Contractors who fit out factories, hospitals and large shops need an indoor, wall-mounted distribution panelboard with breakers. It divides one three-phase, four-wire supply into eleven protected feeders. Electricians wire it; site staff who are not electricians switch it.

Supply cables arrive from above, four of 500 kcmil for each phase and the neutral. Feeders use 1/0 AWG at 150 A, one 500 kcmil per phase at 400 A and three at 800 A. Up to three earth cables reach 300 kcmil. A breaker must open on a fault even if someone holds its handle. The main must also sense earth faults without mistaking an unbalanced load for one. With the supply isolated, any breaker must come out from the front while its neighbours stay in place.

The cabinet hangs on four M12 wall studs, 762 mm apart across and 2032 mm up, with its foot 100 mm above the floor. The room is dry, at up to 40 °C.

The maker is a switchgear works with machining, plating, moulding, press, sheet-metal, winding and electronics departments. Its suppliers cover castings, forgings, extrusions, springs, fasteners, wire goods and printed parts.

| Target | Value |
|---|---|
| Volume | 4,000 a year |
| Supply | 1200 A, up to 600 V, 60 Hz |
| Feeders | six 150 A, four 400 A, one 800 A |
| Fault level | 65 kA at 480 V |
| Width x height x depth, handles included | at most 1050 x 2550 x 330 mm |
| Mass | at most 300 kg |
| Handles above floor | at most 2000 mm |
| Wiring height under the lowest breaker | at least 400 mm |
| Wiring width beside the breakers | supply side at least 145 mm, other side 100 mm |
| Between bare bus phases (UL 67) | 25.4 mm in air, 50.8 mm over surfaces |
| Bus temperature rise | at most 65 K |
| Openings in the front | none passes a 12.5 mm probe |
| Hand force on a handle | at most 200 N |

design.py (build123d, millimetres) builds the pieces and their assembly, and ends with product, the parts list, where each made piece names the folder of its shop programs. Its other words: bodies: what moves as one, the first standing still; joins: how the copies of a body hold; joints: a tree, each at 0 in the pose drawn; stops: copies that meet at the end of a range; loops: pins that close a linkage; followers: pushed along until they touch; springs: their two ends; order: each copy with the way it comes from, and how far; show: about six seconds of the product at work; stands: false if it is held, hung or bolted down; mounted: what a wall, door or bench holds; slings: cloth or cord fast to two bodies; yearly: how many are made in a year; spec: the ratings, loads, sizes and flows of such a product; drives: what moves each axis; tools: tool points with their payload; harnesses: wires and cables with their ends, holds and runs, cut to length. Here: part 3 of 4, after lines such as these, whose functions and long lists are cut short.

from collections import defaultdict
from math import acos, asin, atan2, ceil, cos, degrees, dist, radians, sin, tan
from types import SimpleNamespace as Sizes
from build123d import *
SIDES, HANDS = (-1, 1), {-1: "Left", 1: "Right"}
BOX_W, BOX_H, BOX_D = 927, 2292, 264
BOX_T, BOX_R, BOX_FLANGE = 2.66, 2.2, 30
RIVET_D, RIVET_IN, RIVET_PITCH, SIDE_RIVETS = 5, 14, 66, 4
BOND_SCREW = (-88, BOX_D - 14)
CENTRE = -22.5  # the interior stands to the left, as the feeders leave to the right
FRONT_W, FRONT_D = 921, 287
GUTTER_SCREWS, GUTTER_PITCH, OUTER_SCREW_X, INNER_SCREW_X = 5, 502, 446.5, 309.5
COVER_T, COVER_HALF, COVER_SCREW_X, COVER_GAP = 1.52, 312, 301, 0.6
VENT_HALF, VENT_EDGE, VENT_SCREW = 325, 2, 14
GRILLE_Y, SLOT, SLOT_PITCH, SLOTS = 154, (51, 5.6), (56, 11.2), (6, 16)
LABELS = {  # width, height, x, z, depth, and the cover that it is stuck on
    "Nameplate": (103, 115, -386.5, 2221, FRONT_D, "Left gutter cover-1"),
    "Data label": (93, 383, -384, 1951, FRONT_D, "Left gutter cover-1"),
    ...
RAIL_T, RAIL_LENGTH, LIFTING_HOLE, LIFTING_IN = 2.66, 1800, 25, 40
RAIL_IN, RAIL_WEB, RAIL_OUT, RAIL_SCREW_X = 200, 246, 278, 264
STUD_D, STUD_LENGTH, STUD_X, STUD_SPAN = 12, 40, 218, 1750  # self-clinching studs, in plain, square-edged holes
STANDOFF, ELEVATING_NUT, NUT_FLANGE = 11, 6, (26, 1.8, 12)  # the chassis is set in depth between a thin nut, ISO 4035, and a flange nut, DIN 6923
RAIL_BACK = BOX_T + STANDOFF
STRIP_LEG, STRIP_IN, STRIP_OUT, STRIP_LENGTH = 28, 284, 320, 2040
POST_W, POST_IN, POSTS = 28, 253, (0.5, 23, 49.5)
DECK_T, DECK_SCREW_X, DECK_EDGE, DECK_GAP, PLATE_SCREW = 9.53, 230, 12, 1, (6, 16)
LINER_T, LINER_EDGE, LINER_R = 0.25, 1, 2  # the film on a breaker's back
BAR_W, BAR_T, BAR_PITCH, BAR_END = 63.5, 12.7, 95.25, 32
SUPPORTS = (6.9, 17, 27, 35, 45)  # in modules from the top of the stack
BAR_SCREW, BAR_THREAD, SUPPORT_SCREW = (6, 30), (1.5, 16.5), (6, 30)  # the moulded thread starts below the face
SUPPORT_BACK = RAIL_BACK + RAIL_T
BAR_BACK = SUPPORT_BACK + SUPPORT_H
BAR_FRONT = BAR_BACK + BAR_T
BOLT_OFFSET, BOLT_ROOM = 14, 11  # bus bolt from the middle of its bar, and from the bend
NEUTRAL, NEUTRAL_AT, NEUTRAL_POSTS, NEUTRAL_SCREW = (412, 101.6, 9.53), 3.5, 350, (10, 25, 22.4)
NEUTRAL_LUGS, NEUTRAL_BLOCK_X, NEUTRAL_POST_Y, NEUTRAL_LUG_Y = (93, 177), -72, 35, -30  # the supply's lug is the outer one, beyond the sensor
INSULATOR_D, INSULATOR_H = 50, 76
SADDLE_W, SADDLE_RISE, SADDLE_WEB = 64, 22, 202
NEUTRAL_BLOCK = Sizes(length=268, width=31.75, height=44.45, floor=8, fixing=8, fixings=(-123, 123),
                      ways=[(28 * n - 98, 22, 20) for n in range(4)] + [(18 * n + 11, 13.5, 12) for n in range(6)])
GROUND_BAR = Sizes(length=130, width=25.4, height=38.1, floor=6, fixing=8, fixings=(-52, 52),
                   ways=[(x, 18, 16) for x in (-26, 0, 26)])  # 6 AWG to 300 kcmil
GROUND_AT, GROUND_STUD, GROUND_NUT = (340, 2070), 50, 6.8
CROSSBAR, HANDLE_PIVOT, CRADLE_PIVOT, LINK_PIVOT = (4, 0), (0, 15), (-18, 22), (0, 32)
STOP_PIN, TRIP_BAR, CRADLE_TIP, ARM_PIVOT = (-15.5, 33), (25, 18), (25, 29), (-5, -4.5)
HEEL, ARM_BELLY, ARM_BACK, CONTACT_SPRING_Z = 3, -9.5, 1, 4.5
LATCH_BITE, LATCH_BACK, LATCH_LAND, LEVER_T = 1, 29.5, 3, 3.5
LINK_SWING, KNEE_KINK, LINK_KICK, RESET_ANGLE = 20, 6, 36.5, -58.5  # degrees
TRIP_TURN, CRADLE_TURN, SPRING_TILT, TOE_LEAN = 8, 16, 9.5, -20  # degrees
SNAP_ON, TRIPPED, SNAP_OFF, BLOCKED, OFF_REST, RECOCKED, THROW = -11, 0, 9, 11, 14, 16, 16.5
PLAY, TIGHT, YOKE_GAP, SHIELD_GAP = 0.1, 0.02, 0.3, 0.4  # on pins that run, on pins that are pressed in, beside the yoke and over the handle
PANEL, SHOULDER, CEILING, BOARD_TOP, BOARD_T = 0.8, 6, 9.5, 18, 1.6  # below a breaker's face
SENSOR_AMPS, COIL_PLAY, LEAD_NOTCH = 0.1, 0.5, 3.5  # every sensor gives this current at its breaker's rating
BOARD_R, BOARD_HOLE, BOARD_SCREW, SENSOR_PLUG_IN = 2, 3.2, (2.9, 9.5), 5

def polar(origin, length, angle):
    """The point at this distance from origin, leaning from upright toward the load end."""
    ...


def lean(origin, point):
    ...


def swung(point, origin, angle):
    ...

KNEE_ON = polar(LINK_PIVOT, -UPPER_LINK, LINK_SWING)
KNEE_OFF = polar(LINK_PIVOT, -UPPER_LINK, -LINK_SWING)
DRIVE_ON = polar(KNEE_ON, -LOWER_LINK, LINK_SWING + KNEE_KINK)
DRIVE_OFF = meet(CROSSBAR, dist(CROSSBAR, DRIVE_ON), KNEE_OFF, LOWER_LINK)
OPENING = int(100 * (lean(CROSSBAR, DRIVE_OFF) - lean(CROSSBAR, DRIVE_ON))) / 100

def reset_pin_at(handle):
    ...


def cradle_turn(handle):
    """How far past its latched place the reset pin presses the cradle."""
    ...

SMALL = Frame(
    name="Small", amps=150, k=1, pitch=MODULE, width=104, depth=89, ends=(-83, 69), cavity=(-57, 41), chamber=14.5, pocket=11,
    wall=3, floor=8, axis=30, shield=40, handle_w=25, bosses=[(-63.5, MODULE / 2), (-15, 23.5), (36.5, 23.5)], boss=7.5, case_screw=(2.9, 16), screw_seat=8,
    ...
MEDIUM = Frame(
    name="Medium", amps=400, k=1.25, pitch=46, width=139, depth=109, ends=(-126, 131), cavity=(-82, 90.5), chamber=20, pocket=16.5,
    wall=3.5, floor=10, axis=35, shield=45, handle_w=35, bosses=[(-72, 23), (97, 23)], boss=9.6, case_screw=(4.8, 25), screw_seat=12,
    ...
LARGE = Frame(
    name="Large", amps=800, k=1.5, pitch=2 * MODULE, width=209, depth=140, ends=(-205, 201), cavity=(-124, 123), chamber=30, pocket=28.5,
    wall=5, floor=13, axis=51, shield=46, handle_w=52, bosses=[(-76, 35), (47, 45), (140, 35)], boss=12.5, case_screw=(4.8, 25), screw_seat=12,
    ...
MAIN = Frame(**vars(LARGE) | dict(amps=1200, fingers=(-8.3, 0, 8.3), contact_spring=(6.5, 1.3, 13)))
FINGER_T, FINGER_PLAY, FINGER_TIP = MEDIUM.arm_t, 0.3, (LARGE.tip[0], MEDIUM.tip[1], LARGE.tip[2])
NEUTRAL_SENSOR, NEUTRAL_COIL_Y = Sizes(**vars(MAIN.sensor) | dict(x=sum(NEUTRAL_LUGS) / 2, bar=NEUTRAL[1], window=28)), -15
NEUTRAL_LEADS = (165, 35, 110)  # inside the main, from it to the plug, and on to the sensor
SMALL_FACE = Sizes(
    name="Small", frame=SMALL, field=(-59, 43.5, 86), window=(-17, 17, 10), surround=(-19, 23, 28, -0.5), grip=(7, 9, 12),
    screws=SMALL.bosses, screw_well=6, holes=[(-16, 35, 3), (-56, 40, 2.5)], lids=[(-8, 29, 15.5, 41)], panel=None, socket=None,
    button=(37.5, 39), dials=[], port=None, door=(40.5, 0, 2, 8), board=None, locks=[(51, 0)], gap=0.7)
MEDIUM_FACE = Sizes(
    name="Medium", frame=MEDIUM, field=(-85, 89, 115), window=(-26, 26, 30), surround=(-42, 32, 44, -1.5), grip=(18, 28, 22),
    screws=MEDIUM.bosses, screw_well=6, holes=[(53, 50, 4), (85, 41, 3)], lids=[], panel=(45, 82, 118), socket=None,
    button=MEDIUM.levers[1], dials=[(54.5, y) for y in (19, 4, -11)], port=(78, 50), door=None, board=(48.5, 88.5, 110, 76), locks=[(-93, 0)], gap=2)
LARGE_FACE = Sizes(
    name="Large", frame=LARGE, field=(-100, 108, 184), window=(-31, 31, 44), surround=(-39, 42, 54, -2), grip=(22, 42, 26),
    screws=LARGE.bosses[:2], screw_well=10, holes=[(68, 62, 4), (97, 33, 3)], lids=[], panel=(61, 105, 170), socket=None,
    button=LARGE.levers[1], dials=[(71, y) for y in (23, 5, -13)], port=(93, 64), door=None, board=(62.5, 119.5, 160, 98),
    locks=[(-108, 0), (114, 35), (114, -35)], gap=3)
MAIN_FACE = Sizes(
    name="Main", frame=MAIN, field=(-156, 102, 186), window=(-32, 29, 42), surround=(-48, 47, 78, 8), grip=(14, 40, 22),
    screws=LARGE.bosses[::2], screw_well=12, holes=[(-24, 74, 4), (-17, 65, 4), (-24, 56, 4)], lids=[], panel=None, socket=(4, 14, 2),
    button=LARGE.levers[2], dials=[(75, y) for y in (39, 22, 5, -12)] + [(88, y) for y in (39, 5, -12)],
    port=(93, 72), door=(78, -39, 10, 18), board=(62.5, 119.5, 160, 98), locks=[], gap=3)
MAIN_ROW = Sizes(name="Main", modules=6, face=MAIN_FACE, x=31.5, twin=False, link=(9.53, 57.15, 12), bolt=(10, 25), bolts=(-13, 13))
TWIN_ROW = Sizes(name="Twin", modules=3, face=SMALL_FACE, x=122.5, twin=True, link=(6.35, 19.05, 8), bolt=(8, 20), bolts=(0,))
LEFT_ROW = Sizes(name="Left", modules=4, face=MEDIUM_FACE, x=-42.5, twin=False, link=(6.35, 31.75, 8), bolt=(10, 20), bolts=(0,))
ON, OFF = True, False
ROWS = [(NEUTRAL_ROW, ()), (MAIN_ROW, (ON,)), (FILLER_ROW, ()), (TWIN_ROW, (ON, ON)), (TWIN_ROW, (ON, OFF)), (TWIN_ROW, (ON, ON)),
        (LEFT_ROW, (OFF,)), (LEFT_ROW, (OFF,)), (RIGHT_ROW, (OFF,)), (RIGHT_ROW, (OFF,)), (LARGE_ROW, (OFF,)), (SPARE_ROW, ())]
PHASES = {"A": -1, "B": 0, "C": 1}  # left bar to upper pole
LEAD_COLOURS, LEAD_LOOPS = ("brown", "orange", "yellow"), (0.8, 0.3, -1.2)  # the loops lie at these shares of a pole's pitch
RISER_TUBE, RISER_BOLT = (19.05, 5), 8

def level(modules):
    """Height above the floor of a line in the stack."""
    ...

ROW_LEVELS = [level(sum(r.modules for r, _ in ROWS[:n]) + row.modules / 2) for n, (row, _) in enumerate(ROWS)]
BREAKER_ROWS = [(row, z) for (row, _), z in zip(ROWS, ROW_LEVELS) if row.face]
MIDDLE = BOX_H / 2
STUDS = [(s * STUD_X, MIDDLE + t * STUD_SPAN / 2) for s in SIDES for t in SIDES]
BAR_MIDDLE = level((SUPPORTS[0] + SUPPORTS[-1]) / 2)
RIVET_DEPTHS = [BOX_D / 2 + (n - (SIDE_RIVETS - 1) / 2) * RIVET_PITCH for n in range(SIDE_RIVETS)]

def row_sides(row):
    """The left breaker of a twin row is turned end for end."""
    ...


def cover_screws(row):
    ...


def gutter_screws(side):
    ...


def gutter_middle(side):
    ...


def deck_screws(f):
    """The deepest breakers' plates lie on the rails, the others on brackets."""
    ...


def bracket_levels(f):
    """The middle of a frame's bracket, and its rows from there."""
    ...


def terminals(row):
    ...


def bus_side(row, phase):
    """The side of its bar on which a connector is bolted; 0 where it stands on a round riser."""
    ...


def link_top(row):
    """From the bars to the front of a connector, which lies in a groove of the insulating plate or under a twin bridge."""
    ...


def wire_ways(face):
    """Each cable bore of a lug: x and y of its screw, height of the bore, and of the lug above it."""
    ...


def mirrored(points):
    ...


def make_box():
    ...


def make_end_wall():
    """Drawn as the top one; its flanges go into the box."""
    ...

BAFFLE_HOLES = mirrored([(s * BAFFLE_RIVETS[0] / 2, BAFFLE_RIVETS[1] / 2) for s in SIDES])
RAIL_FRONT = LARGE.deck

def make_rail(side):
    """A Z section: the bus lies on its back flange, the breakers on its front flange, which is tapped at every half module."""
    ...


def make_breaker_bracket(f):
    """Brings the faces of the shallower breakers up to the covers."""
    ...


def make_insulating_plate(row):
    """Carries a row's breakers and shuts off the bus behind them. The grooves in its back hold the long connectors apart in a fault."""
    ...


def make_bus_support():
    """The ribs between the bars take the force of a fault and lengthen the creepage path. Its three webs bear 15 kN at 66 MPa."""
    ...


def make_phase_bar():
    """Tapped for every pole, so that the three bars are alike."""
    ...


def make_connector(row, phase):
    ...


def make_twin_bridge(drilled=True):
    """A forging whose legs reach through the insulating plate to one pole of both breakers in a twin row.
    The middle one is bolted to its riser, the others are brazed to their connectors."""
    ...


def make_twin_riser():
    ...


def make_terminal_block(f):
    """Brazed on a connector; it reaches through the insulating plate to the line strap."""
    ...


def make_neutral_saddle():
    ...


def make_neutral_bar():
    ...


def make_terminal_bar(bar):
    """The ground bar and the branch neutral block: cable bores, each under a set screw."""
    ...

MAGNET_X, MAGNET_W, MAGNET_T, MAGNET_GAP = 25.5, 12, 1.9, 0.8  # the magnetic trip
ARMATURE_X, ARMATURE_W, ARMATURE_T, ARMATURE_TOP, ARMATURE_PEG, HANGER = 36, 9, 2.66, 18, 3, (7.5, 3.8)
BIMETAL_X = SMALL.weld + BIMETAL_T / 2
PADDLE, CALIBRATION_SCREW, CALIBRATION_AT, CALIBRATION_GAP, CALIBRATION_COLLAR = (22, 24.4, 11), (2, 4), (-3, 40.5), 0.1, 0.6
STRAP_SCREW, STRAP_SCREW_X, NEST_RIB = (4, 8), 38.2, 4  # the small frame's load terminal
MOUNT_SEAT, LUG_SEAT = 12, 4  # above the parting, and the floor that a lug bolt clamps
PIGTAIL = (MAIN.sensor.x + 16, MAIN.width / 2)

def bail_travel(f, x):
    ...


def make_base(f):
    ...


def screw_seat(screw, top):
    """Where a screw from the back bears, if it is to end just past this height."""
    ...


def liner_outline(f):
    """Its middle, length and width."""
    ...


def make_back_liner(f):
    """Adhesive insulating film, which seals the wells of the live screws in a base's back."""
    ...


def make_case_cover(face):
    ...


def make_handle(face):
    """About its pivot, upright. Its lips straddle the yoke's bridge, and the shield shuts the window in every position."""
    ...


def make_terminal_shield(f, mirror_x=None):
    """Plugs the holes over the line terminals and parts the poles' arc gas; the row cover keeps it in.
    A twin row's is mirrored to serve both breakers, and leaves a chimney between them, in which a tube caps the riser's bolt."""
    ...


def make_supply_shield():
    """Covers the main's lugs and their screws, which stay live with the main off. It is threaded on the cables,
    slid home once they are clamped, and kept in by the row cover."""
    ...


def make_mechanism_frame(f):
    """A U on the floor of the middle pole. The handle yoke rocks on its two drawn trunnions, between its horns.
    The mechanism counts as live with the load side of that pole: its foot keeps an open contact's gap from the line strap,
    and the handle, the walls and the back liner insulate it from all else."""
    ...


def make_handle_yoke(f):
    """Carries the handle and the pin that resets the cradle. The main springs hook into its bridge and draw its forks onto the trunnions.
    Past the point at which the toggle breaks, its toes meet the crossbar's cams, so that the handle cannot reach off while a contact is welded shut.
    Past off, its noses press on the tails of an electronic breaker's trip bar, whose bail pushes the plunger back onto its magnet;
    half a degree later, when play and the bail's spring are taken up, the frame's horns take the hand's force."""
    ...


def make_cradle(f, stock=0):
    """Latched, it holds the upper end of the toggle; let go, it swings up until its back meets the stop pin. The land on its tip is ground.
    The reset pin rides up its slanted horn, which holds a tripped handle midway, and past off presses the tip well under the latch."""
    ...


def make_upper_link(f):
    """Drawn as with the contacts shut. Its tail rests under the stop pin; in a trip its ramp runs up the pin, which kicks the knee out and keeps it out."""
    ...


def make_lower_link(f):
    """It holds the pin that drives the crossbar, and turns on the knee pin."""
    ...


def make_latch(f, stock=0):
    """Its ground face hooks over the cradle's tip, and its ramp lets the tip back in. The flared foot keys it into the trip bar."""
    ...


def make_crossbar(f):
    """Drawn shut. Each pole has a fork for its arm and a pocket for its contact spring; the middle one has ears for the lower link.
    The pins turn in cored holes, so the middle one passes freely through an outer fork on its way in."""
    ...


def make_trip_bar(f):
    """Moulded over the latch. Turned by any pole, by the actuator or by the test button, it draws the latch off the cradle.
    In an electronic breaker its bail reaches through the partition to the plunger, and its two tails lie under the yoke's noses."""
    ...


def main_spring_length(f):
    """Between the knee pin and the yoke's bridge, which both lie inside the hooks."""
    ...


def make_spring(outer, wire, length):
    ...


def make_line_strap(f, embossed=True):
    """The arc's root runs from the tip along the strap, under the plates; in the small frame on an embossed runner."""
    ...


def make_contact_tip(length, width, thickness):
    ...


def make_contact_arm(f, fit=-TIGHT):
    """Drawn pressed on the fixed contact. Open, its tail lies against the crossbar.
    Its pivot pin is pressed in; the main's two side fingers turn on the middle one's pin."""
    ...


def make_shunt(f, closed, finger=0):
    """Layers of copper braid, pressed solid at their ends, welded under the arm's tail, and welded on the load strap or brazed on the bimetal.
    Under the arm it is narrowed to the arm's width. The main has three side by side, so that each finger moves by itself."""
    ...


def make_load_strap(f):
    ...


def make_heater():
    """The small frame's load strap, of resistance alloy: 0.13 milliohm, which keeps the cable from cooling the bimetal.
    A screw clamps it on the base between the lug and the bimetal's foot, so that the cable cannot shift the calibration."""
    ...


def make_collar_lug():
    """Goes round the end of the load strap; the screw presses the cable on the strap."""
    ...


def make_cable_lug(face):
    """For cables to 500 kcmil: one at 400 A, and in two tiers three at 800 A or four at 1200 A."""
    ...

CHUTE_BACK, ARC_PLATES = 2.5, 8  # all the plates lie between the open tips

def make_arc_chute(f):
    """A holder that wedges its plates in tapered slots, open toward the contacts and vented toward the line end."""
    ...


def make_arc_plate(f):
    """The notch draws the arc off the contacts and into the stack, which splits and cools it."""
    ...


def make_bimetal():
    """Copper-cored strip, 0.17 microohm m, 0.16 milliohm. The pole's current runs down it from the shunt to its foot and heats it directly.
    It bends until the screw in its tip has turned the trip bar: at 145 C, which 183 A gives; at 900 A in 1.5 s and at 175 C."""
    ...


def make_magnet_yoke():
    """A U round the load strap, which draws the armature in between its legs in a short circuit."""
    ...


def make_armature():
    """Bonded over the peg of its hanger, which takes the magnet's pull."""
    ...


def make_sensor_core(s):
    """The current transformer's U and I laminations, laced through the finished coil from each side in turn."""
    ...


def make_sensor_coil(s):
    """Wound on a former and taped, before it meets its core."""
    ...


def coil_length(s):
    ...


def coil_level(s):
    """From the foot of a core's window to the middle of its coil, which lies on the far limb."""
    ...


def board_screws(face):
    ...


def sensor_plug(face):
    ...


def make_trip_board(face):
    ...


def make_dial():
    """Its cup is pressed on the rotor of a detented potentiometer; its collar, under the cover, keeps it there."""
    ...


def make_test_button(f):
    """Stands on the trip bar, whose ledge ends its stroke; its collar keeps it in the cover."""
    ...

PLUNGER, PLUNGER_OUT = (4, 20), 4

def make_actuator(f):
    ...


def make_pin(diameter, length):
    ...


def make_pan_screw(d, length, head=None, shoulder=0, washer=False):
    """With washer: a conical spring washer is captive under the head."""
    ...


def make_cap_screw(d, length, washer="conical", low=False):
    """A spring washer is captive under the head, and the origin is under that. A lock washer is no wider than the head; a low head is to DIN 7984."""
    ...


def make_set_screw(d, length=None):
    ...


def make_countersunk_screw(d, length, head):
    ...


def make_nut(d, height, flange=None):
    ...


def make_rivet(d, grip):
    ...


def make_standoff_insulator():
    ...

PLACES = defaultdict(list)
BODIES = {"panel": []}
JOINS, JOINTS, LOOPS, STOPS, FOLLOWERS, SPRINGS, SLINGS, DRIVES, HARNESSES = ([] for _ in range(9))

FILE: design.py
FRONT, BACK, ABOVE, BELOW, LEFT, RIGHT = (0, -1, 0), (0, 1, 0), (0, 0, 1), (0, 0, -1), (-1, 0, 0), (1, 0, 0)
FLIP, HALF_TURN, ALONG_Y = Rot(180, 0, 0), Rot(0, 0, 180), Rot(-90, 0, 0)


def at(x, z, depth):
    """A place on the wall: across, up, and out from the back of the box."""
    return Pos(x, -depth, z) * Rot(90, 0, 0)


def inside(x, z, depth):
    return at(CENTRE + x, z, depth)


def facing(side):
    """What is drawn for the right side is turned half round for the left."""
    return HALF_TURN if side < 0 else Location()


def where(place):
    return [round(v, 3) for v in place.position]


def put(piece, places):
    """Names a copy of the piece at each place."""
    first = len(PLACES[piece]) + 1
    PLACES[piece] += places if isinstance(places, list) else [places]
    return [f"{piece}-{n}" for n in range(first, len(PLACES[piece]) + 1)]


def placed(piece, shape):
    return [place * shape for place in PLACES[piece]]


def step(copies, way=FRONT, travel=300):
    return {"put": copies, "from": list(way), "travel": travel}


def group(name, steps, way=FRONT, travel=300):
    return [{"group": name, "steps": steps}, step(["@" + name], way, travel)]


def join(copies, others, how):
    """Joins copies in turn to others, of which there are as many or a whole fraction."""
    JOINS.extend([copy, others[n * len(others) // len(copies)], how] for n, copy in enumerate(copies))


def sensor_pair(name, colour, start, end, first_pin=1):
    return [[f"{name}{n + 1}", f"{start}.{n + 1}", f"{end}.{first_pin + n}", f"AWG24 PTFE 600 V {shade}", SENSOR_AMPS] for n, shade in enumerate((colour, "white"))]


PIGTAIL_PLUG = {"on": "Large base-1", "by": "JST SM 2", "row": RIGHT,
                "at": where(inside(MAIN_ROW.x + PIGTAIL[0], BREAKER_ROWS[0][1] + PIGTAIL[1] + 6, MAIN.back + MAIN.parting / 2))}


def fit_breaker(label, face, place, closed):
    """Places one breaker's pieces, lists its joints, and gives the steps that build it."""
    f = face.frame
    k, t = f.k, f.sheet

    def spot(local):
        return where(place * Pos(local))

    def way(*local):
        return [round(a - b, 4) for a, b in zip(spot(local), spot((0, 0, 0)))]

    def slanted(angle, length=1):
        return way(length * sin(radians(angle)), 0, length * cos(radians(angle)))

    def own(piece, *places, size=f.name):
        return put(f"{size} {piece}" if size else piece, [place * p for p in places])

    def on(point, angle=0, y=0):
        return Pos(f.point(point, y)) * Rot(0, angle, 0)

    def poles(x, z):
        return [Pos(x, y, z) for y in f.poles]

    def pins(kind, *points, ys=(0,)):
        return own(f"{kind} pin", *(on(p, 0, y - f.pins[kind] / 2) * ALONG_Y for p in points for y in ys))

    def hinge(name, base, point, copies, **more):
        BODIES[f"{label} {name}"] = copies
        JOINTS.append({"name": f"{label} {name}", "type": "hinge", "on": f"{label} {base}" if base else "panel",
                       "moves": f"{label} {name}", "at": spot(f.point(point)), "axis": way(0, 1, 0), **more})

    def spring(copy, body_a, a, body_b, b):
        SPRINGS.append({"copy": copy, "from": [f"{label} {body_a}" if body_a else "panel", spot(a)], "to": [f"{label} {body_b}", spot(b)]})

    line_side, load_side, left, right = way(-1, 0, 0), way(1, 0, 0), way(0, -1, 0), way(0, 1, 0)
    throw, turn, wipe = (-THROW, 0, 0) if closed else (OFF_REST, OPENING, -f.wipe)
    knee, drive = (KNEE_ON, DRIVE_ON) if closed else (KNEE_OFF, DRIVE_OFF)
    anchor, reset = polar(HANDLE_PIVOT, f.spring_reach, throw), reset_pin_at(throw)
    pivot = swung(ARM_PIVOT, CROSSBAR, turn)
    heel, seat = (swung((HEEL + x / k, CONTACT_SPRING_Z), CROSSBAR, turn) for x in (0, f.contact_spring[2]))

    # Case and fixed current path
    base, cover = own("base", Pos()), own("case cover", Pos(), size=face.name)
    liner = own("back liner", Pos(liner_outline(f)[0], 0, -LINER_T))
    case_screws = own(f"Case screw {f.case_screw[0]}", *(Pos(x, y, f.parting + f.screw_seat) for x, y in mirrored(face.screws)), size="")
    line, fixed_tips = own("line strap", *poles(f.terminal, f.floor)), own("contact tip", *poles(f.contact, f.strap_top))
    chutes = own("arc chute", *poles(f.cavity[0], f.strap_top))
    plates = [own("arc plate", *(Pos(f.cavity[0], y, f.plate_z + n * f.plate_pitch) for n in range(ARC_PLATES))) for y in f.poles]
    load, lugs = own("load strap", *poles(f.lug_x, f.floor)), own("lug", *poles(f.lug_x, f.strap_top if f.lug_bolt else f.floor), size=face.name)
    wire_screws = [own(f"Wire screw M{f.wire_screw}", *(p * Pos(x, y, top) for x, y, _, top in wire_ways(face)), size="")
                   for p in poles(f.lug_x, f.strap_top if f.lug_bolt else f.floor)]
    join(fixed_tips, line, "braze")
    join(liner, base, "glue")

    # Crossbar and moving contacts
    fingers, each = [pole + y for pole in f.poles for y in f.fingers], len(f.fingers)
    crossbar, arm_places = own("crossbar", on(CROSSBAR, turn), size=face.name), [on(pivot, turn + wipe, y) for y in fingers]
    arms = [own("contact arm" if y in f.poles else "side contact arm", p, size=face.name)[0] for y, p in zip(fingers, arm_places)]
    arm_pins, drive_pin = pins("arm", pivot, ys=f.poles), pins("arm", drive)
    tip_place = Pos(Vector(f.contact, 0, f.strap_top + f.tip[2]) - Vector(f.point(ARM_PIVOT)))
    moving_tips = own("contact tip", *(p * tip_place for p in arm_places), size=face.name)
    contact_springs = own("contact spring", *(on(heel, 90 + turn, y) for y in fingers), size=face.name)
    braids = ("lower shunt", "shunt", "upper shunt") if f is MAIN else ["shunt" if closed or f.sensor else "shunt paid out"]
    shunts = [own(name, p, size=face.name)[0] for p in poles(0, 0) for name in braids]
    join(moving_tips, arms, "braze")
    join(arm_pins, arms[each // 2::each], "press")
    join(arms, shunts, "weld")

    # Toggle
    frame = own("mechanism frame", on((0, 0)))
    frame_screw = own("frame screw", Pos(f.anchor, 0, screw_seat(f.frame_screw, f.floor + t)) * FLIP)
    frame_pins = pins("frame", CRADLE_PIVOT, STOP_PIN)
    yoke, handle = own("handle yoke", on(HANDLE_PIVOT, throw)), own("handle", on(HANDLE_PIVOT, throw), size=face.name)
    reset_pin, link_pin, knee_pin = pins("yoke", reset), pins("link", LINK_PIVOT), pins("knee", knee)
    cradle, lower = own("cradle", on(CRADLE_PIVOT)), own("lower link", on(drive, lean(drive, knee)))
    upper = own("upper link", *(on(LINK_PIVOT, 0 if closed else -2 * LINK_SWING, s * ((f.link + t) / 2 + PLAY)) for s in SIDES))
    hook = polar(knee, f.pin / 2 / k, lean(knee, anchor))
    main_springs = own("main spring", *(on(hook, lean(knee, anchor), s * f.spring_y) for s in SIDES))
    trip_bar, latch = own("trip bar", on(TRIP_BAR)), own("latch", on(TRIP_BAR))
    spring_top = f.parting - LEVER_T * k
    trip_spring = own("trip spring", Pos(*f.trip_seat, spring_top - f.trip_spring[2]))
    button = own("test button", Pos(*face.button, f.lever_top))
    join(frame_pins, frame, "press")
    join(reset_pin, yoke, "press")
    join(drive_pin, lower, "press")
    join(upper, link_pin, "press")
    join(upper, knee_pin, "press")
    join(trip_bar, latch, "overmould")

    # Each pole's conductors are brazed and welded before they meet a moulding
    steps, armatures, cover_steps = [step(base)], [], [step(cover), step(button, BACK)]
    pole_steps = [[step(arms[n * each:][:each]), step(moving_tips[n * each:][:each], BACK), step(shunts[n * each:][:each], BACK), step([load[n]], load_side)] for n in range(3)]
    for phase, strap, tip in zip(PHASES, line, fixed_tips):
        steps += group(f"{label} fixed contact {phase}", [step([strap]), step([tip])])
    cover_steps.append({"put": handle, "path": [slanted(throw, -35 * k), way(0, 0, -100)]})
    if s := f.sensor:
        cores = own("sensor core", *poles(s.x, f.floor - 1))
        coils = own("sensor coil", *poles(s.x, f.floor - 1 + coil_level(s)), size=face.name)
        lug_bolts = own("lug bolt", *(p * FLIP for p in poles(f.lug_x, f.floor - LUG_SEAT)))
        under = f.depth - BOARD_TOP - BOARD_T
        board = own("trip board", Pos(0, 0, under), size=face.name)
        dials = own("Setting dial", *(Pos(x, y, under + BOARD_T) for x, y in face.dials), size="")
        screws = own("Board screw", *(Pos(x, y, under) * FLIP for x, y in board_screws(face)), size="")
        actuator, plunger = own("trip actuator", Pos(*f.levers[0], f.lever_top + PLUNGER_OUT)), own("trip plunger", Pos(*f.levers[0], f.lever_top))
        join(shunts, load, "weld")
        join(coils, cores, "glue")
        join(cores, base, "glue")
        join(actuator, board, "solder")
        for phase, pole, core, coil in zip(PHASES, pole_steps, cores, coils):
            pole += group(f"{label} sensor {phase}", [step([coil]), {"put": [core], "in_place": "laced"}], load_side)
        late_steps = [step(lugs), step(lug_bolts, BACK), step(sum(wire_screws, []))]
        unit = [step(board), step(actuator + plunger, BACK), step(dials)]
        cover_steps += [*group(f"{label} trip unit", unit, BACK), step(screws, BACK)]
        stroke = bail_travel(f, f.levers[0][0] - 3)
        BODIES[f"{label} plunger"] = plunger
        JOINTS.append({"name": f"{label} plunger", "type": "slide", "on": "panel", "moves": f"{label} plunger",
                       "at": spot((*f.levers[0], f.lever_top + PLUNGER_OUT)), "axis": BACK, "range": [0, round(stroke, 1)]})
        DRIVES.append({"joint": f"{label} plunger", "by": actuator + plunger, "rated": f.kick, "peak": f.kick + 10, "speed": 500, "brake": False})
        for n, (dial, (x, y)) in enumerate(zip(dials, face.dials), 1):
            BODIES[f"{label} dial {n}"] = [dial]
            JOINTS.append({"name": f"{label} dial {n}", "type": "hinge", "on": "panel", "moves": f"{label} dial {n}", "at": spot((x, y, f.depth - 3)), "axis": BACK})

        # Each coil's twisted pair loops through the bay over the pole walls, long enough to be plugged in under the lifted cover
        coil_top, plug_x = f.floor - 1 + s.window + s.limb + s.coil, sensor_plug(face)[0]
        harness = {"name": f"{label} sensors", "after": f"@{label} mechanism", "ends": {"unit": {"board": board[0], "ref": "J1", "fitted_in_place": True}}, "runs": [], "wires": []}
        for n, (phase, coil, y, length) in enumerate(zip(PHASES, coils, f.poles, s.leads)):
            harness["ends"][phase] = {"on": coil, "by": "lead", "at": spot((s.x + s.stack / 2 - 2, y, coil_top)), "out": FRONT, "row": load_side}
            harness["runs"].append({"via": [phase, length, spot((plug_x, LEAD_LOOPS[n] * f.pitch, f.parting + 10)), "unit"], "cover": "twisted"})
            harness["wires"] += sensor_pair(phase, LEAD_COLOURS[n], phase, "unit", 2 * n + 1)
        if f is MAIN:  # the neutral sensor's pigtail is sealed into the notch of the cover
            harness["ends"]["N"] = PIGTAIL_PLUG | {"out": FRONT, "mates": "neutral sensor.plug"}
            harness["holds"] = {"notch": {"by": "glue", "on": base[0], "at": spot((PIGTAIL[0], PIGTAIL[1] - f.wall / 2, f.parting + LEAD_NOTCH / 2)), "along": right}}
            harness["runs"].append({"via": ["unit", NEUTRAL_LEADS[0], spot((plug_x + 4, f.pitch / 2, f.parting + 22)), "notch", NEUTRAL_LEADS[1], "N"], "cover": "twisted"})
            harness["wires"] += sensor_pair("N", "grey", "N", "unit", 2 * len(PHASES) + 1)
        HARNESSES.append(harness)
    else:
        plunger = []
        bimetals, magnets = own("bimetal", *poles(BIMETAL_X, f.load_top)), own("magnet yoke", *poles(MAGNET_X, f.floor))
        armatures = own("armature", *poles(ARMATURE_X, ARMATURE_TOP - ARMATURE_T))
        socket = Pos(PADDLE[1] + CALIBRATION_GAP + CALIBRATION_SCREW[1], *CALIBRATION_AT) * Rot(0, 90, 0)
        setters = own("Calibration screw", *(p * socket for p in poles(0, 0)), size="")
        strap_screws = own("strap screw", *(p * FLIP for p in poles(STRAP_SCREW_X, screw_seat(STRAP_SCREW, f.load_top))))
        late_steps = [step(strap_screws, BACK)]
        join(shunts, bimetals, "braze")
        join(bimetals, load, "braze")
        join(magnets, base, "glue")  # a loose yoke would hum, and its air gap would wander
        join(setters, bimetals, "glue")  # sealed with thread lock once the pole is calibrated
        join(armatures, trip_bar, "glue")
        steps.append(step(magnets))
        for pole, bimetal, setter, lug, screw in zip(pole_steps, bimetals, setters, lugs, wire_screws):
            pole += [step([bimetal]), step([setter], load_side), step([lug], load_side), step(screw)]

    latch_steps = group(f"{label} latch", [step(latch), step(trip_bar)] + [step(armatures, BACK)] * bool(armatures), load_side if f.sensor else FRONT)
    mechanism = [step(crossbar), step(contact_springs, slanted(turn - 90))]
    for n, side in ((1, right), (0, right), (2, left)):  # the middle pole is pinned first, through an empty outer fork
        name = f"{label} pole {list(PHASES)[n]}"
        mechanism += [{"group": name, "steps": pole_steps[n]}, {"put": ["@" + name], "path": [slanted(turn, -(16 if f.sensor else 12.5) * k), way(0, 0, -150)]}, step([arm_pins[n]], side)]
    mechanism += [
        step(lower), step(drive_pin, right), step(knee_pin, right),
        step(upper[:1], left), step(upper[1:], right), *([] if f.sensor else latch_steps),
        {"put": cradle, "path": [way(-8 * k, 0, 0), way(0, 0, 100)]}, step(link_pin, right), step(main_springs),
        step(frame, line_side), step(frame_pins, right), step(yoke, slanted(min(throw, 0))), step(reset_pin, right), *(latch_steps if f.sensor else [])]
    for phase, chute, stack in zip(PHASES, chutes, plates):
        join(stack, [chute], "press")
        steps += group(f"{label} chute {phase}", [step([chute]), step(stack, load_side)])
    steps += [step(trip_spring), *group(f"{label} mechanism", mechanism), step(frame_screw, BACK), *late_steps, step(liner, BACK),
              *group(f"{label} cover", cover_steps), step(case_screws)]

    # The handle only carries the springs over centre; they snap the toggle, at a speed of their own
    to_on, to_reset, pressed = -THROW - throw, f.reset - throw, round(cradle_turn(f.reset), 2)
    opened = OPENING - turn
    hinge("handle", None, HANDLE_PIVOT, yoke + handle + reset_pin + main_springs, range=[to_on, to_reset],
          after={f"{label} cradle": pressed, f"{label} contacts": opened})
    hinge("contacts", None, CROSSBAR, crossbar + contact_springs, range=[-turn, opened],
          after={f"{label} cradle": 0, f"{label} handle": to_on})
    hinge("lower link", "contacts", drive, lower + drive_pin)
    hinge("upper link", "lower link", knee, upper + knee_pin + link_pin)
    hinge("trip bar", None, TRIP_BAR, trip_bar + latch + armatures, range=[0, TRIP_TURN])
    press = round(bail_travel(f, face.button[0] - 2 * k), 1)
    BODIES[f"{label} test button"] = button
    JOINTS.append({"name": f"{label} test button", "type": "slide", "on": "panel", "moves": f"{label} test button",
                   "at": spot((*face.button, f.depth - 3)), "axis": BACK, "range": [0, press]})
    hinge("cradle", None, CRADLE_PIVOT, cradle, range=[-CRADLE_TURN, pressed], holds_by=latch + cradle,
          after={f"{label} handle": to_on, f"{label} contacts": opened, f"{label} test button": press})
    LOOPS.append({"between": [f"{label} upper link", f"{label} cradle"], "at": spot(f.point(LINK_PIVOT)), "axis": right})
    FOLLOWERS.append({"joint": f"{label} trip bar", "between": trip_bar + button + plunger, "toward": -1})
    STOPS.append({"joint": f"{label} handle", "at": to_on, "between": yoke + frame})
    STOPS.append({"joint": f"{label} handle", "at": to_reset, "between": yoke + (trip_bar if f.sensor else frame)})
    STOPS.append({"joint": f"{label} contacts", "at": opened, "between": crossbar + base})
    STOPS.append({"joint": f"{label} cradle", "at": -CRADLE_TURN, "between": cradle + frame_pins[1:]})
    for n, y in enumerate(fingers):
        pole, finger = divmod(n, each)
        arm = f"arm {list(PHASES)[pole]}{finger + 1 if each > 1 else ''}"
        hinge(arm, "contacts", pivot, [arms[n], moving_tips[n]] + [arm_pins[pole]] * (y in f.poles), range=[-f.wipe - wipe, -wipe])
        JOINTS[-1]["at"] = spot(f.point(pivot, y))
        FOLLOWERS.append({"joint": f"{label} {arm}", "between": [moving_tips[n], fixed_tips[pole]], "toward": -1})
        SLINGS.append([shunts[n], "panel", f"{label} {arm}"])
        spring(contact_springs[n], "contacts", f.point(seat, y), arm, f.point(heel, y))
    for copy, side in zip(main_springs, SIDES):
        spring(copy, "handle", f.point(anchor, side * f.spring_y), "upper link", f.point(hook, side * f.spring_y))
    spring(trip_spring[0], None, (*f.trip_seat, spring_top - f.trip_spring[2]), "trip bar", (*f.trip_seat, spring_top))
    return steps


JOINT_BOLTS = set()


def joint_bolts(d, length, places):
    JOINT_BOLTS.add((d, length))
    return put(f"Joint bolt M{d}x{length}", places)


def pan_screws(places):
    return put("Pan screw M6x10", places)


def terminal_screws(bar, place):
    return [copy for x, _, screw in bar.ways for copy in put(f"Wire screw M{screw}", place * Pos(x, 0, bar.height))]


def fit_box():
    box = put("Box", at(0, MIDDLE, 0))
    ends = put("End wall", [at(0, BOX_H, 0), at(0, 0, 0) * HALF_TURN])
    rivets = put("Box rivet", [at(s * BOX_W / 2, z, depth) * Rot(0, s * 90, 0) for s in SIDES for z in (RIVET_IN, BOX_H - RIVET_IN) for depth in RIVET_DEPTHS])
    bond = pan_screws(at(BOND_SCREW[0], BOX_H, BOND_SCREW[1]) * ALONG_Y)
    studs = put("Mounting stud", [inside(x, z, 0) for x, z in STUDS])
    elevating_nuts = put("Elevating nut", [inside(x, z, RAIL_BACK - ELEVATING_NUT) for x, z in STUDS])
    studs += put("Ground stud", [at(GROUND_AT[0] + x, GROUND_AT[1], 0) for x in GROUND_BAR.fixings])
    ground = put("Ground bar", at(*GROUND_AT, BOX_T))
    nuts = put("Ground nut", [at(GROUND_AT[0] + x, GROUND_AT[1], BOX_T + GROUND_BAR.height) for x in GROUND_BAR.fixings])
    join(studs, box, "press")
    return [step(box), step(studs, BACK), step(elevating_nuts), step(ends[:1], ABOVE, 80), step(ends[1:], BELOW, 80),
            step(rivets[:2 * SIDE_RIVETS], LEFT, 40), step(rivets[2 * SIDE_RIVETS:], RIGHT, 40), step(bond, ABOVE, 40),
            step(ground), step(nuts + terminal_screws(GROUND_BAR, at(*GROUND_AT, BOX_T)))]

def fit_neutral():
    z, feet = level(NEUTRAL_AT), [s * NEUTRAL_POSTS / 2 for s in SIDES]
    top = SUPPORT_BACK + SADDLE_RISE
    back = inside(0, z - NEUTRAL_POST_Y, top + INSULATOR_H)
    face = back * Pos(0, 0, NEUTRAL[2])
    saddle, insulators = put("Neutral saddle", inside(0, z, SUPPORT_BACK)), put("Neutral insulator", [inside(x, z, top) for x in feet])
    under = joint_bolts(10, 20, [inside(x, z, top - RAIL_T) * FLIP for x in feet])
    bar, over = put("Neutral bar", back), put("Neutral screw", [face * Pos(x, NEUTRAL_POST_Y) for x in feet])
    lug_places, block_place = [face * Pos(x, NEUTRAL_LUG_Y) * Rot(0, 0, 90) for x in NEUTRAL_LUGS], face * Pos(NEUTRAL_BLOCK_X, NEUTRAL_LUG_Y)
    lugs = put("Large lug", lug_places[0]) + put("Main lug", lug_places[1])
    lug_bolts = put("Large lug bolt", [back * Pos(x, NEUTRAL_LUG_Y) * FLIP for x in NEUTRAL_LUGS])
    block = put("Neutral block", block_place)
    screws = joint_bolts(NEUTRAL_BLOCK.fixing, 60, [block_place * Pos(x, 0, NEUTRAL_BLOCK.height) for x in NEUTRAL_BLOCK.fixings])
    for place, breaker in zip(lug_places, (LARGE_FACE, MAIN_FACE)):
        screws += put(f"Wire screw M{LARGE.wire_screw}", [place * Pos(x, y, high) for x, y, _, high in wire_ways(breaker)])
    screws += terminal_screws(NEUTRAL_BLOCK, block_place)

    # The sensor's coil hangs behind the bar; its twisted pair goes under the bar to the main's pigtail
    sensor, seat = NEUTRAL_SENSOR, face * Pos(NEUTRAL_SENSOR.x, 0)
    middle = seat * Pos(0, NEUTRAL_COIL_Y, -coil_level(sensor))
    core, coil = put("Neutral sensor core", seat * FLIP), put("Main sensor coil", middle)
    join(coil, core, "glue")
    join(core, bar, "glue")
    lead = middle * Pos((sensor.stack + sensor.coil) / 2, -coil_length(MAIN.sensor) / 2)
    HARNESSES.append({
        "name": "neutral sensor", "after": "@main", "wires": sensor_pair("N", "grey", "coil", "plug"),
        "ends": {"coil": {"on": coil[0], "by": "lead", "at": where(lead), "out": BELOW, "row": RIGHT},
                 "plug": PIGTAIL_PLUG | {"out": BACK, "mates": "main sensors.N"}},
        "runs": [{"via": ["coil", NEUTRAL_LEADS[2], where(lead * Pos(0, -30, 10)), "plug"], "cover": "twisted"}]})
    sensor_steps = group("neutral sensor", [step(coil), {"put": core, "in_place": "laced"}], RIGHT)
    terminals_on_bar = group("neutral bar", [step(bar), *sensor_steps, step(lugs + block), step(lug_bolts, BACK), step(screws)])
    return [*group("neutral", [step(saddle), step(insulators), step(under, BACK), *terminals_on_bar, step(over)]),
            step(pan_screws([inside(s * STUD_X, z, SUPPORT_BACK + RAIL_T) for s in SIDES]))]


def fit_chassis():
    rails = [put(f"{HANDS[s]} rail", inside(s * RAIL_WEB, MIDDLE, RAIL_BACK))[0] for s in SIDES]
    supports = put("Bus support", [inside(0, level(n), SUPPORT_BACK) for n in SUPPORTS])
    support_screws = put("Support screw", [inside(s * STUD_X, level(n), BAR_BACK) for n in SUPPORTS for s in SIDES])
    bars = put("Phase bar", [inside(n * BAR_PITCH, BAR_MIDDLE, BAR_BACK) for n in PHASES.values()])
    bar_screws = put("Bar screw", [inside(n * BAR_PITCH, level(m), BAR_FRONT) for m in SUPPORTS for n in PHASES.values()])
    brackets, screws = [], []
    for f in (SMALL, MEDIUM):
        z, rows = bracket_levels(f)
        brackets += put(f"{f.name} breaker bracket", [inside(s * RAIL_SCREW_X, z, RAIL_FRONT) * facing(s) for s in SIDES])
        screws += pan_screws([inside(s * RAIL_SCREW_X, z + y, RAIL_FRONT + RAIL_T) for s in SIDES for y in (rows[0], rows[-1])])
    return [step(rails), step(supports), step(support_screws), step(bars), step(bar_screws), step(brackets), step(screws), *fit_neutral()]


def fit_row(row, states, z):
    """A row's three connectors, its insulating plate and its breakers."""
    f, thick = row.face.frame, row.link[0]
    lap, steps, bus_bolts, line_bolts = BAR_FRONT + link_top(row), [], [], []
    labels = [f"branch {len(BREAKERS) + n}" if BREAKERS else "main" for n in range(len(states))]
    for (phase, n), pole in zip(PHASES.items(), f.poles):
        side, foot = bus_side(row, phase), inside(n * BAR_PITCH, z + pole, BAR_FRONT)
        bridge = put("Twin bridge", inside(0, z + pole, lap)) if row.twin else []
        if side:
            link = put("Twin connector", foot * facing(side)) if row.twin else put(f"{row.name} connector {phase}", foot)
            block = bridge or put(f"{f.name} terminal block", [inside(x, z + pole, lap) for x in terminals(row)])
            join(block, link, "braze")
            steps += group(f"{labels[0]} connector {phase}", [step(link), step(block)])
            bus_bolts += joint_bolts(*row.bolt, [foot * Pos(side * BOLT_OFFSET, y, thick) for y in row.bolts])
        else:
            steps += [step(copies) for copies in (put(f"{row.name} riser", foot), bridge) if copies]
            bus_bolts += joint_bolts(RISER_BOLT, 130, inside(0, z, lap + thick)) if bridge else []
        line_bolts += joint_bolts(f.bolt, f.bolt_length, [inside(x, z + pole, f.back + f.strap_top) for x in terminals(row)])
    steps += [step(bus_bolts), step(put(f"{row.name} insulating plate", inside(0, z, f.deck))),
              step(put("Plate screw", [inside(x, z + y, f.deck + DECK_T) for x, y in deck_screws(f)]))]
    for side, label, closed in zip(row_sides(row), labels, states):
        place = inside(side * row.x, z, f.back) * facing(side)
        BREAKERS[label] = closed
        steps += group(label, fit_breaker(label, row.face, place, closed))
        line_bolts += put(f"{f.name} mounting screw", [place * Pos(f.mount, s * f.pitch / 2, f.parting + MOUNT_SEAT) for s in SIDES])
    shields = [f"{row.name if row.twin else f.name} terminal shield"] + ["Supply terminal shield"] * (row is MAIN_ROW)
    return [*steps, step(line_bolts), *(step(put(shield, inside(row.x, z, f.back))) for shield in shields)]


def fit_interior():
    steps = fit_chassis()
    for (row, states), z in zip(ROWS, ROW_LEVELS):
        if row.face:
            steps += fit_row(row, states, z)
    for side in SIDES:
        strip = put(f"{HANDS[side]} cover strip", inside(side * STRIP_IN, MIDDLE, BOX_D))
        feet = [inside(side * RAIL_SCREW_X, level(n), RAIL_FRONT) * facing(side) for n in POSTS]
        legs = put("Strip post", feet)
        join(legs, strip, "weld")
        steps += [*group(f"{HANDS[side].lower()} cover support", [step(strip), step(legs, BACK)]), step(pan_screws([p * Pos(0, 0, RAIL_T) for p in feet]))]
    return [*group("interior", steps, travel=400), step(put("Mounting nut", [inside(x, z, SUPPORT_BACK) for x, z in STUDS]))]


def fit_vent(name, place):
    cover, baffle = put("Vent cover", place), put("Vent baffle", place * Pos(0, GRILLE_Y))
    rivets = put("Baffle rivet", [place * Pos(x, GRILLE_Y + y, COVER_T) for x, y in BAFFLE_HOLES])
    return [*group(name, [step(cover), step(baffle, BACK), step(rivets)]), step(put("End screw", place * Pos(0, VENT_SCREW, COVER_T)))]


def fit_front():
    """The covers go on from the bottom up, each lapping the last, and the gutter covers over their ends."""
    steps, covers = fit_vent("lower vent", inside(0, 0, BOX_D)), [put(f"{row.name} row cover", inside(0, z, BOX_D)) for (row, _), z in zip(ROWS, ROW_LEVELS)]
    for (row, _), z, cover in reversed(list(zip(ROWS, ROW_LEVELS, covers))):
        steps += [step(cover), step(pan_screws([inside(x, z + y, BOX_D + COVER_T) for x, y in cover_screws(row)]))]
    steps += fit_vent("upper vent", inside(0, BOX_H, BOX_D) * HALF_TURN)
    for side in SIDES:
        seats = [at(x, MIDDLE + y, FRONT_D) for x, y in gutter_screws(side)]
        steps += [step(put(f"{HANDS[side]} gutter cover", at(gutter_middle(side), MIDDLE, BOX_D))),
                  step(put("Outer gutter screw", seats[:GUTTER_SCREWS]) + put("Inner gutter screw", seats[GUTTER_SCREWS:]))]
    labels = [put(name, at(*label[2:5]))[0] for name, label in LABELS.items()]
    join(labels, [label[5] for label in LABELS.values()], "glue")
    return [*steps, step(labels)]


BREAKERS = {}
ORDER = fit_box() + fit_interior() + fit_front()
RANGES = {joint["name"]: joint.get("range") for joint in JOINTS}


def scene(seconds, labels, handle, opened, **main):
    """Handles at this angle from the middle, contacts open or shut; all cradles are latched but a tripped main's."""
    move = {f"{label} cradle": 0 for label in BREAKERS}
    for label in labels:
        move[f"{label} handle"] = RANGES[f"{label} handle"][0] + THROW + handle
        move[f"{label} contacts"] = RANGES[f"{label} contacts"][opened]
    return {"move": move | {"main " + name.replace("_", " "): value for name, value in main.items()}, "seconds": seconds}


def switching(labels, on):
    """The handles go to the springs' dead point, the toggles snap, and the handles run on to their stops."""
    snap, end = (SNAP_ON, -THROW) if on else (SNAP_OFF, OFF_REST)
    return [scene(0.6, labels, snap, on), scene(0.1, labels, snap, not on), scene(0.4, labels, end, not on)]


def trip_test():
    """The main's button frees its cradle: the contacts open and the handle falls midway. Then it is reset."""
    pressed = RANGES["main test button"][1]
    return [scene(0.4, ["main"], -THROW, False, test_button=pressed), scene(0.1, ["main"], -THROW, True, cradle=-CRADLE_TURN),
            scene(0.4, ["main"], TRIPPED, True, cradle=-CRADLE_TURN),
            *(scene(0.2, ["main"], handle, True, cradle=round(cradle_turn(handle) + 0.3, 1)) for handle in (OFF_REST / 3, 2 * OFF_REST / 3, OFF_REST)),
            scene(0.2, ["main"], RECOCKED, True, cradle=round(cradle_turn(RECOCKED), 2), test_button=0), scene(0.1, ["main"], OFF_REST, True)]


OPEN_FEEDERS, SHUT_FEEDERS = ([label for label, closed in BREAKERS.items() if closed == state and label != "main"] for state in (OFF, ON))
SHOW = switching(SHUT_FEEDERS, OFF) + trip_test() + switching(["main"], ON) + switching(OPEN_FEEDERS + SHUT_FEEDERS, ON)

if __name__ == "__main__":
    assembly = Compound(children=[
        *placed("Box", make_box()),  # Box
        *placed("End wall", make_end_wall()),  # End wall
        *placed("Box rivet", make_rivet(RIVET_D, 2 * BOX_T)),  # Box rivet
        *placed("Pan screw M6x10", make_pan_screw(6, 10)),  # Pan screw M6x10
        *placed("Mounting stud", make_pin(STUD_D, STUD_LENGTH)),  # Mounting stud
        *placed("Elevating nut", make_nut(STUD_D, ELEVATING_NUT)),  # Elevating nut
        *placed("Ground stud", make_pin(GROUND_BAR.fixing, GROUND_STUD)),  # Ground stud
        *placed("Ground bar", make_terminal_bar(GROUND_BAR)),  # Ground bar
        *placed("Ground nut", make_nut(GROUND_BAR.fixing, GROUND_NUT)),  # Ground nut
        *placed("Wire screw M16", make_set_screw(16)),  # Wire screw M16
        *placed("Left rail", make_rail(-1)),  # Left rail
        *placed("Right rail", make_rail(1)),  # Right rail
        *placed("Bus support", make_bus_support()),  # Bus support
        *placed("Support screw", make_pan_screw(*SUPPORT_SCREW, washer=True)),  # Support screw
        *placed("Phase bar", make_phase_bar()),  # Phase bar
        *placed("Bar screw", make_cap_screw(*BAR_SCREW)),  # Bar screw
        *placed("Small breaker bracket", make_breaker_bracket(SMALL)),  # Small breaker bracket
        *placed("Medium breaker bracket", make_breaker_bracket(MEDIUM)),  # Medium breaker bracket
        *placed("Neutral saddle", make_neutral_saddle()),  # Neutral saddle
        *placed("Neutral insulator", make_standoff_insulator()),  # Neutral insulator
        *placed("Joint bolt M10x20", make_cap_screw(10, 20)),  # Joint bolt M10x20
        *placed("Neutral bar", make_neutral_bar()),  # Neutral bar
        *placed("Neutral screw", make_countersunk_screw(*NEUTRAL_SCREW)),  # Neutral screw
        *placed("Large lug", make_cable_lug(LARGE_FACE)),  # Large lug
        *placed("Main lug", make_cable_lug(MAIN_FACE)),  # Main lug
        *placed("Large lug bolt", make_cap_screw(*LARGE.lug_bolt, low=True)),  # Large lug bolt
        *placed("Neutral block", make_terminal_bar(NEUTRAL_BLOCK)),  # Neutral block
        *placed("Joint bolt M8x60", make_cap_screw(8, 60)),  # Joint bolt M8x60
        *placed("Wire screw M20", make_set_screw(20)),  # Wire screw M20
        *placed("Wire screw M12", make_set_screw(12)),  # Wire screw M12
        *placed("Neutral sensor core", make_sensor_core(NEUTRAL_SENSOR)),  # Neutral sensor core
        *placed("Main sensor coil", make_sensor_coil(MAIN.sensor)),  # Main sensor coil
        *placed("Main connector A", make_connector(MAIN_ROW, "A")),  # Main connector A
        *placed("Large terminal block", make_terminal_block(LARGE)),  # Large terminal block
        *placed("Joint bolt M10x25", make_cap_screw(10, 25)),  # Joint bolt M10x25
        *placed("Joint bolt M12x35", make_cap_screw(12, 35)),  # Joint bolt M12x35
        *placed("Main connector B", make_connector(MAIN_ROW, "B")),  # Main connector B
        *placed("Main connector C", make_connector(MAIN_ROW, "C")),  # Main connector C
        *placed("Main insulating plate", make_insulating_plate(MAIN_ROW)),  # Main insulating plate
        *placed("Plate screw", make_pan_screw(*PLATE_SCREW, washer=True)),  # Plate screw
        *placed("Large base", make_base(LARGE)),  # Large base
        *placed("Main case cover", make_case_cover(MAIN_FACE)),  # Main case cover
        *placed("Large back liner", make_back_liner(LARGE)),  # Large back liner
        *placed("Case screw 4.8", make_pan_screw(*LARGE.case_screw)),  # Case screw 4.8
        *placed("Large line strap", make_line_strap(LARGE)),  # Large line strap
        *placed("Large contact tip", make_contact_tip(*LARGE.tip)),  # Large contact tip
        *placed("Large arc chute", make_arc_chute(LARGE)),  # Large arc chute
        *placed("Large arc plate", make_arc_plate(LARGE)),  # Large arc plate
        *placed("Large load strap", make_load_strap(LARGE)),  # Large load strap
        *placed("Main crossbar", make_crossbar(MAIN)),  # Main crossbar
        *placed("Main side contact arm", make_contact_arm(MAIN, FINGER_PLAY)),  # Main side contact arm
        *placed("Main contact arm", make_contact_arm(MAIN)),  # Main contact arm
        *placed("Large arm pin", make_pin(LARGE.pin, LARGE.pins["arm"])),  # Large arm pin
        *placed("Main contact tip", make_contact_tip(*FINGER_TIP)),  # Main contact tip
        *placed("Main contact spring", make_spring(*MAIN.contact_spring)),  # Main contact spring
        *placed("Main lower shunt", make_shunt(MAIN, ON, MAIN.fingers[0])),  # Main lower shunt
        *placed("Main shunt", make_shunt(MAIN, ON)),  # Main shunt
        *placed("Main upper shunt", make_shunt(MAIN, ON, MAIN.fingers[-1])),  # Main upper shunt
        *placed("Large mechanism frame", make_mechanism_frame(LARGE)),  # Large mechanism frame
        *placed("Large frame screw", make_pan_screw(*LARGE.frame_screw, washer=True)),  # Large frame screw
        *placed("Large frame pin", make_pin(LARGE.pin, LARGE.pins["frame"])),  # Large frame pin
        *placed("Large handle yoke", make_handle_yoke(LARGE)),  # Large handle yoke
        *placed("Main handle", make_handle(MAIN_FACE)),  # Main handle
        *placed("Large yoke pin", make_pin(LARGE.pin, LARGE.pins["yoke"])),  # Large yoke pin
        *placed("Large link pin", make_pin(LARGE.pin, LARGE.pins["link"])),  # Large link pin
        *placed("Large knee pin", make_pin(LARGE.pin, LARGE.pins["knee"])),  # Large knee pin
        *placed("Large cradle", make_cradle(LARGE)),  # Large cradle
        *placed("Large lower link", make_lower_link(LARGE)),  # Large lower link
        *placed("Large upper link", make_upper_link(LARGE)),  # Large upper link
        *placed("Large main spring", make_spring(*LARGE.main_spring, main_spring_length(LARGE))),  # Large main spring
        *placed("Large trip bar", make_trip_bar(LARGE)),  # Large trip bar
        *placed("Large latch", make_latch(LARGE)),  # Large latch
        *placed("Large trip spring", make_spring(*LARGE.trip_spring)),  # Large trip spring
        *placed("Large test button", make_test_button(LARGE)),  # Large test button
        *placed("Large sensor core", make_sensor_core(LARGE.sensor)),  # Large sensor core
        *placed("Main trip board", make_trip_board(MAIN_FACE)),  # Main trip board
        *placed("Setting dial", make_dial()),  # Setting dial
        *placed("Board screw", make_pan_screw(*BOARD_SCREW)),  # Board screw
        *placed("Large trip actuator", make_actuator(LARGE)),  # Large trip actuator
        *placed("Large trip plunger", make_pin(*PLUNGER)),  # Large trip plunger
        *placed("Large mounting screw", make_cap_screw(*LARGE.mount_screw, washer="lock")),  # Large mounting screw
        *placed("Large terminal shield", make_terminal_shield(LARGE)),  # Large terminal shield
        *placed("Supply terminal shield", make_supply_shield()),  # Supply terminal shield
        *placed("Twin bridge", make_twin_bridge()),  # Twin bridge
        *placed("Twin connector", make_connector(TWIN_ROW, "C")),  # Twin connector
        *placed("Joint bolt M8x20", make_cap_screw(8, 20)),  # Joint bolt M8x20
        *placed("Joint bolt M6x16", make_cap_screw(6, 16)),  # Joint bolt M6x16
        *placed("Twin riser", make_twin_riser()),  # Twin riser
        *placed("Joint bolt M8x130", make_cap_screw(8, 130)),  # Joint bolt M8x130
        *placed("Twin insulating plate", make_insulating_plate(TWIN_ROW)),  # Twin insulating plate
        *placed("Small base", make_base(SMALL)),  # Small base
        *placed("Small case cover", make_case_cover(SMALL_FACE)),  # Small case cover
        *placed("Small back liner", make_back_liner(SMALL)),  # Small back liner
        *placed("Case screw 2.9", make_pan_screw(*SMALL.case_screw)),  # Case screw 2.9
        *placed("Small line strap", make_line_strap(SMALL)),  # Small line strap
        *placed("Small contact tip", make_contact_tip(*SMALL.tip)),  # Small contact tip
        *placed("Small arc chute", make_arc_chute(SMALL)),  # Small arc chute
        *placed("Small arc plate", make_arc_plate(SMALL)),  # Small arc plate
        *placed("Small load strap", make_heater()),  # Small load strap
        *placed("Small lug", make_collar_lug()),  # Small lug
        *placed("Small crossbar", make_crossbar(SMALL)),  # Small crossbar
        *placed("Small contact arm", make_contact_arm(SMALL)),  # Small contact arm
        *placed("Small arm pin", make_pin(SMALL.pin, SMALL.pins["arm"])),  # Small arm pin
        *placed("Small contact spring", make_spring(*SMALL.contact_spring)),  # Small contact spring
        *placed("Small shunt", make_shunt(SMALL, ON)),  # Small shunt
        *placed("Small mechanism frame", make_mechanism_frame(SMALL)),  # Small mechanism frame
        *placed("Small frame screw", make_pan_screw(*SMALL.frame_screw, washer=True)),  # Small frame screw
        *placed("Small frame pin", make_pin(SMALL.pin, SMALL.pins["frame"])),  # Small frame pin
        *placed("Small handle yoke", make_handle_yoke(SMALL)),  # Small handle yoke
        *placed("Small handle", make_handle(SMALL_FACE)),  # Small handle
        *placed("Small yoke pin", make_pin(SMALL.pin, SMALL.pins["yoke"])),  # Small yoke pin
        *placed("Small link pin", make_pin(SMALL.pin, SMALL.pins["link"])),  # Small link pin
        *placed("Small knee pin", make_pin(SMALL.pin, SMALL.pins["knee"])),  # Small knee pin
        *placed("Small cradle", make_cradle(SMALL)),  # Small cradle
        *placed("Small lower link", make_lower_link(SMALL)),  # Small lower link
        *placed("Small upper link", make_upper_link(SMALL)),  # Small upper link
        *placed("Small main spring", make_spring(*SMALL.main_spring, main_spring_length(SMALL))),  # Small main spring
        *placed("Small trip bar", make_trip_bar(SMALL)),  # Small trip bar
        *placed("Small latch", make_latch(SMALL)),  # Small latch
        *placed("Small trip spring", make_spring(*SMALL.trip_spring)),  # Small trip spring
        *placed("Small test button", make_test_button(SMALL)),  # Small test button
        *placed("Small bimetal", make_bimetal()),  # Small bimetal
        *placed("Small magnet yoke", make_magnet_yoke()),  # Small magnet yoke
        *placed("Small armature", make_armature()),  # Small armature
        *placed("Calibration screw", make_set_screw(*CALIBRATION_SCREW)),  # Calibration screw
        *placed("Small strap screw", make_pan_screw(*STRAP_SCREW, washer=True)),  # Small strap screw
        *placed("Small mounting screw", make_cap_screw(*SMALL.mount_screw, washer="lock")),  # Small mounting screw
        *placed("Twin terminal shield", make_terminal_shield(SMALL, -TWIN_ROW.x)),  # Twin terminal shield
        *placed("Small shunt paid out", make_shunt(SMALL, OFF)),  # Small shunt paid out
        *placed("Left connector A", make_connector(LEFT_ROW, "A")),  # Left connector A
        *placed("Medium terminal block", make_terminal_block(MEDIUM)),  # Medium terminal block
        *placed("Joint bolt M8x25", make_cap_screw(8, 25)),  # Joint bolt M8x25
        *placed("Left connector B", make_connector(LEFT_ROW, "B")),  # Left connector B
        *placed("Left connector C", make_connector(LEFT_ROW, "C")),  # Left connector C
        *placed("Left insulating plate", make_insulating_plate(LEFT_ROW)),  # Left insulating plate
        *placed("Medium base", make_base(MEDIUM)),  # Medium base
        *placed("Medium case cover", make_case_cover(MEDIUM_FACE)),  # Medium case cover
        *placed("Medium back liner", make_back_liner(MEDIUM)),  # Medium back liner
        *placed("Medium line strap", make_line_strap(MEDIUM)),  # Medium line strap
        *placed("Medium contact tip", make_contact_tip(*MEDIUM.tip)),  # Medium contact tip
        *placed("Medium arc chute", make_arc_chute(MEDIUM)),  # Medium arc chute
        *placed("Medium arc plate", make_arc_plate(MEDIUM)),  # Medium arc plate
        *placed("Medium load strap", make_load_strap(MEDIUM)),  # Medium load strap
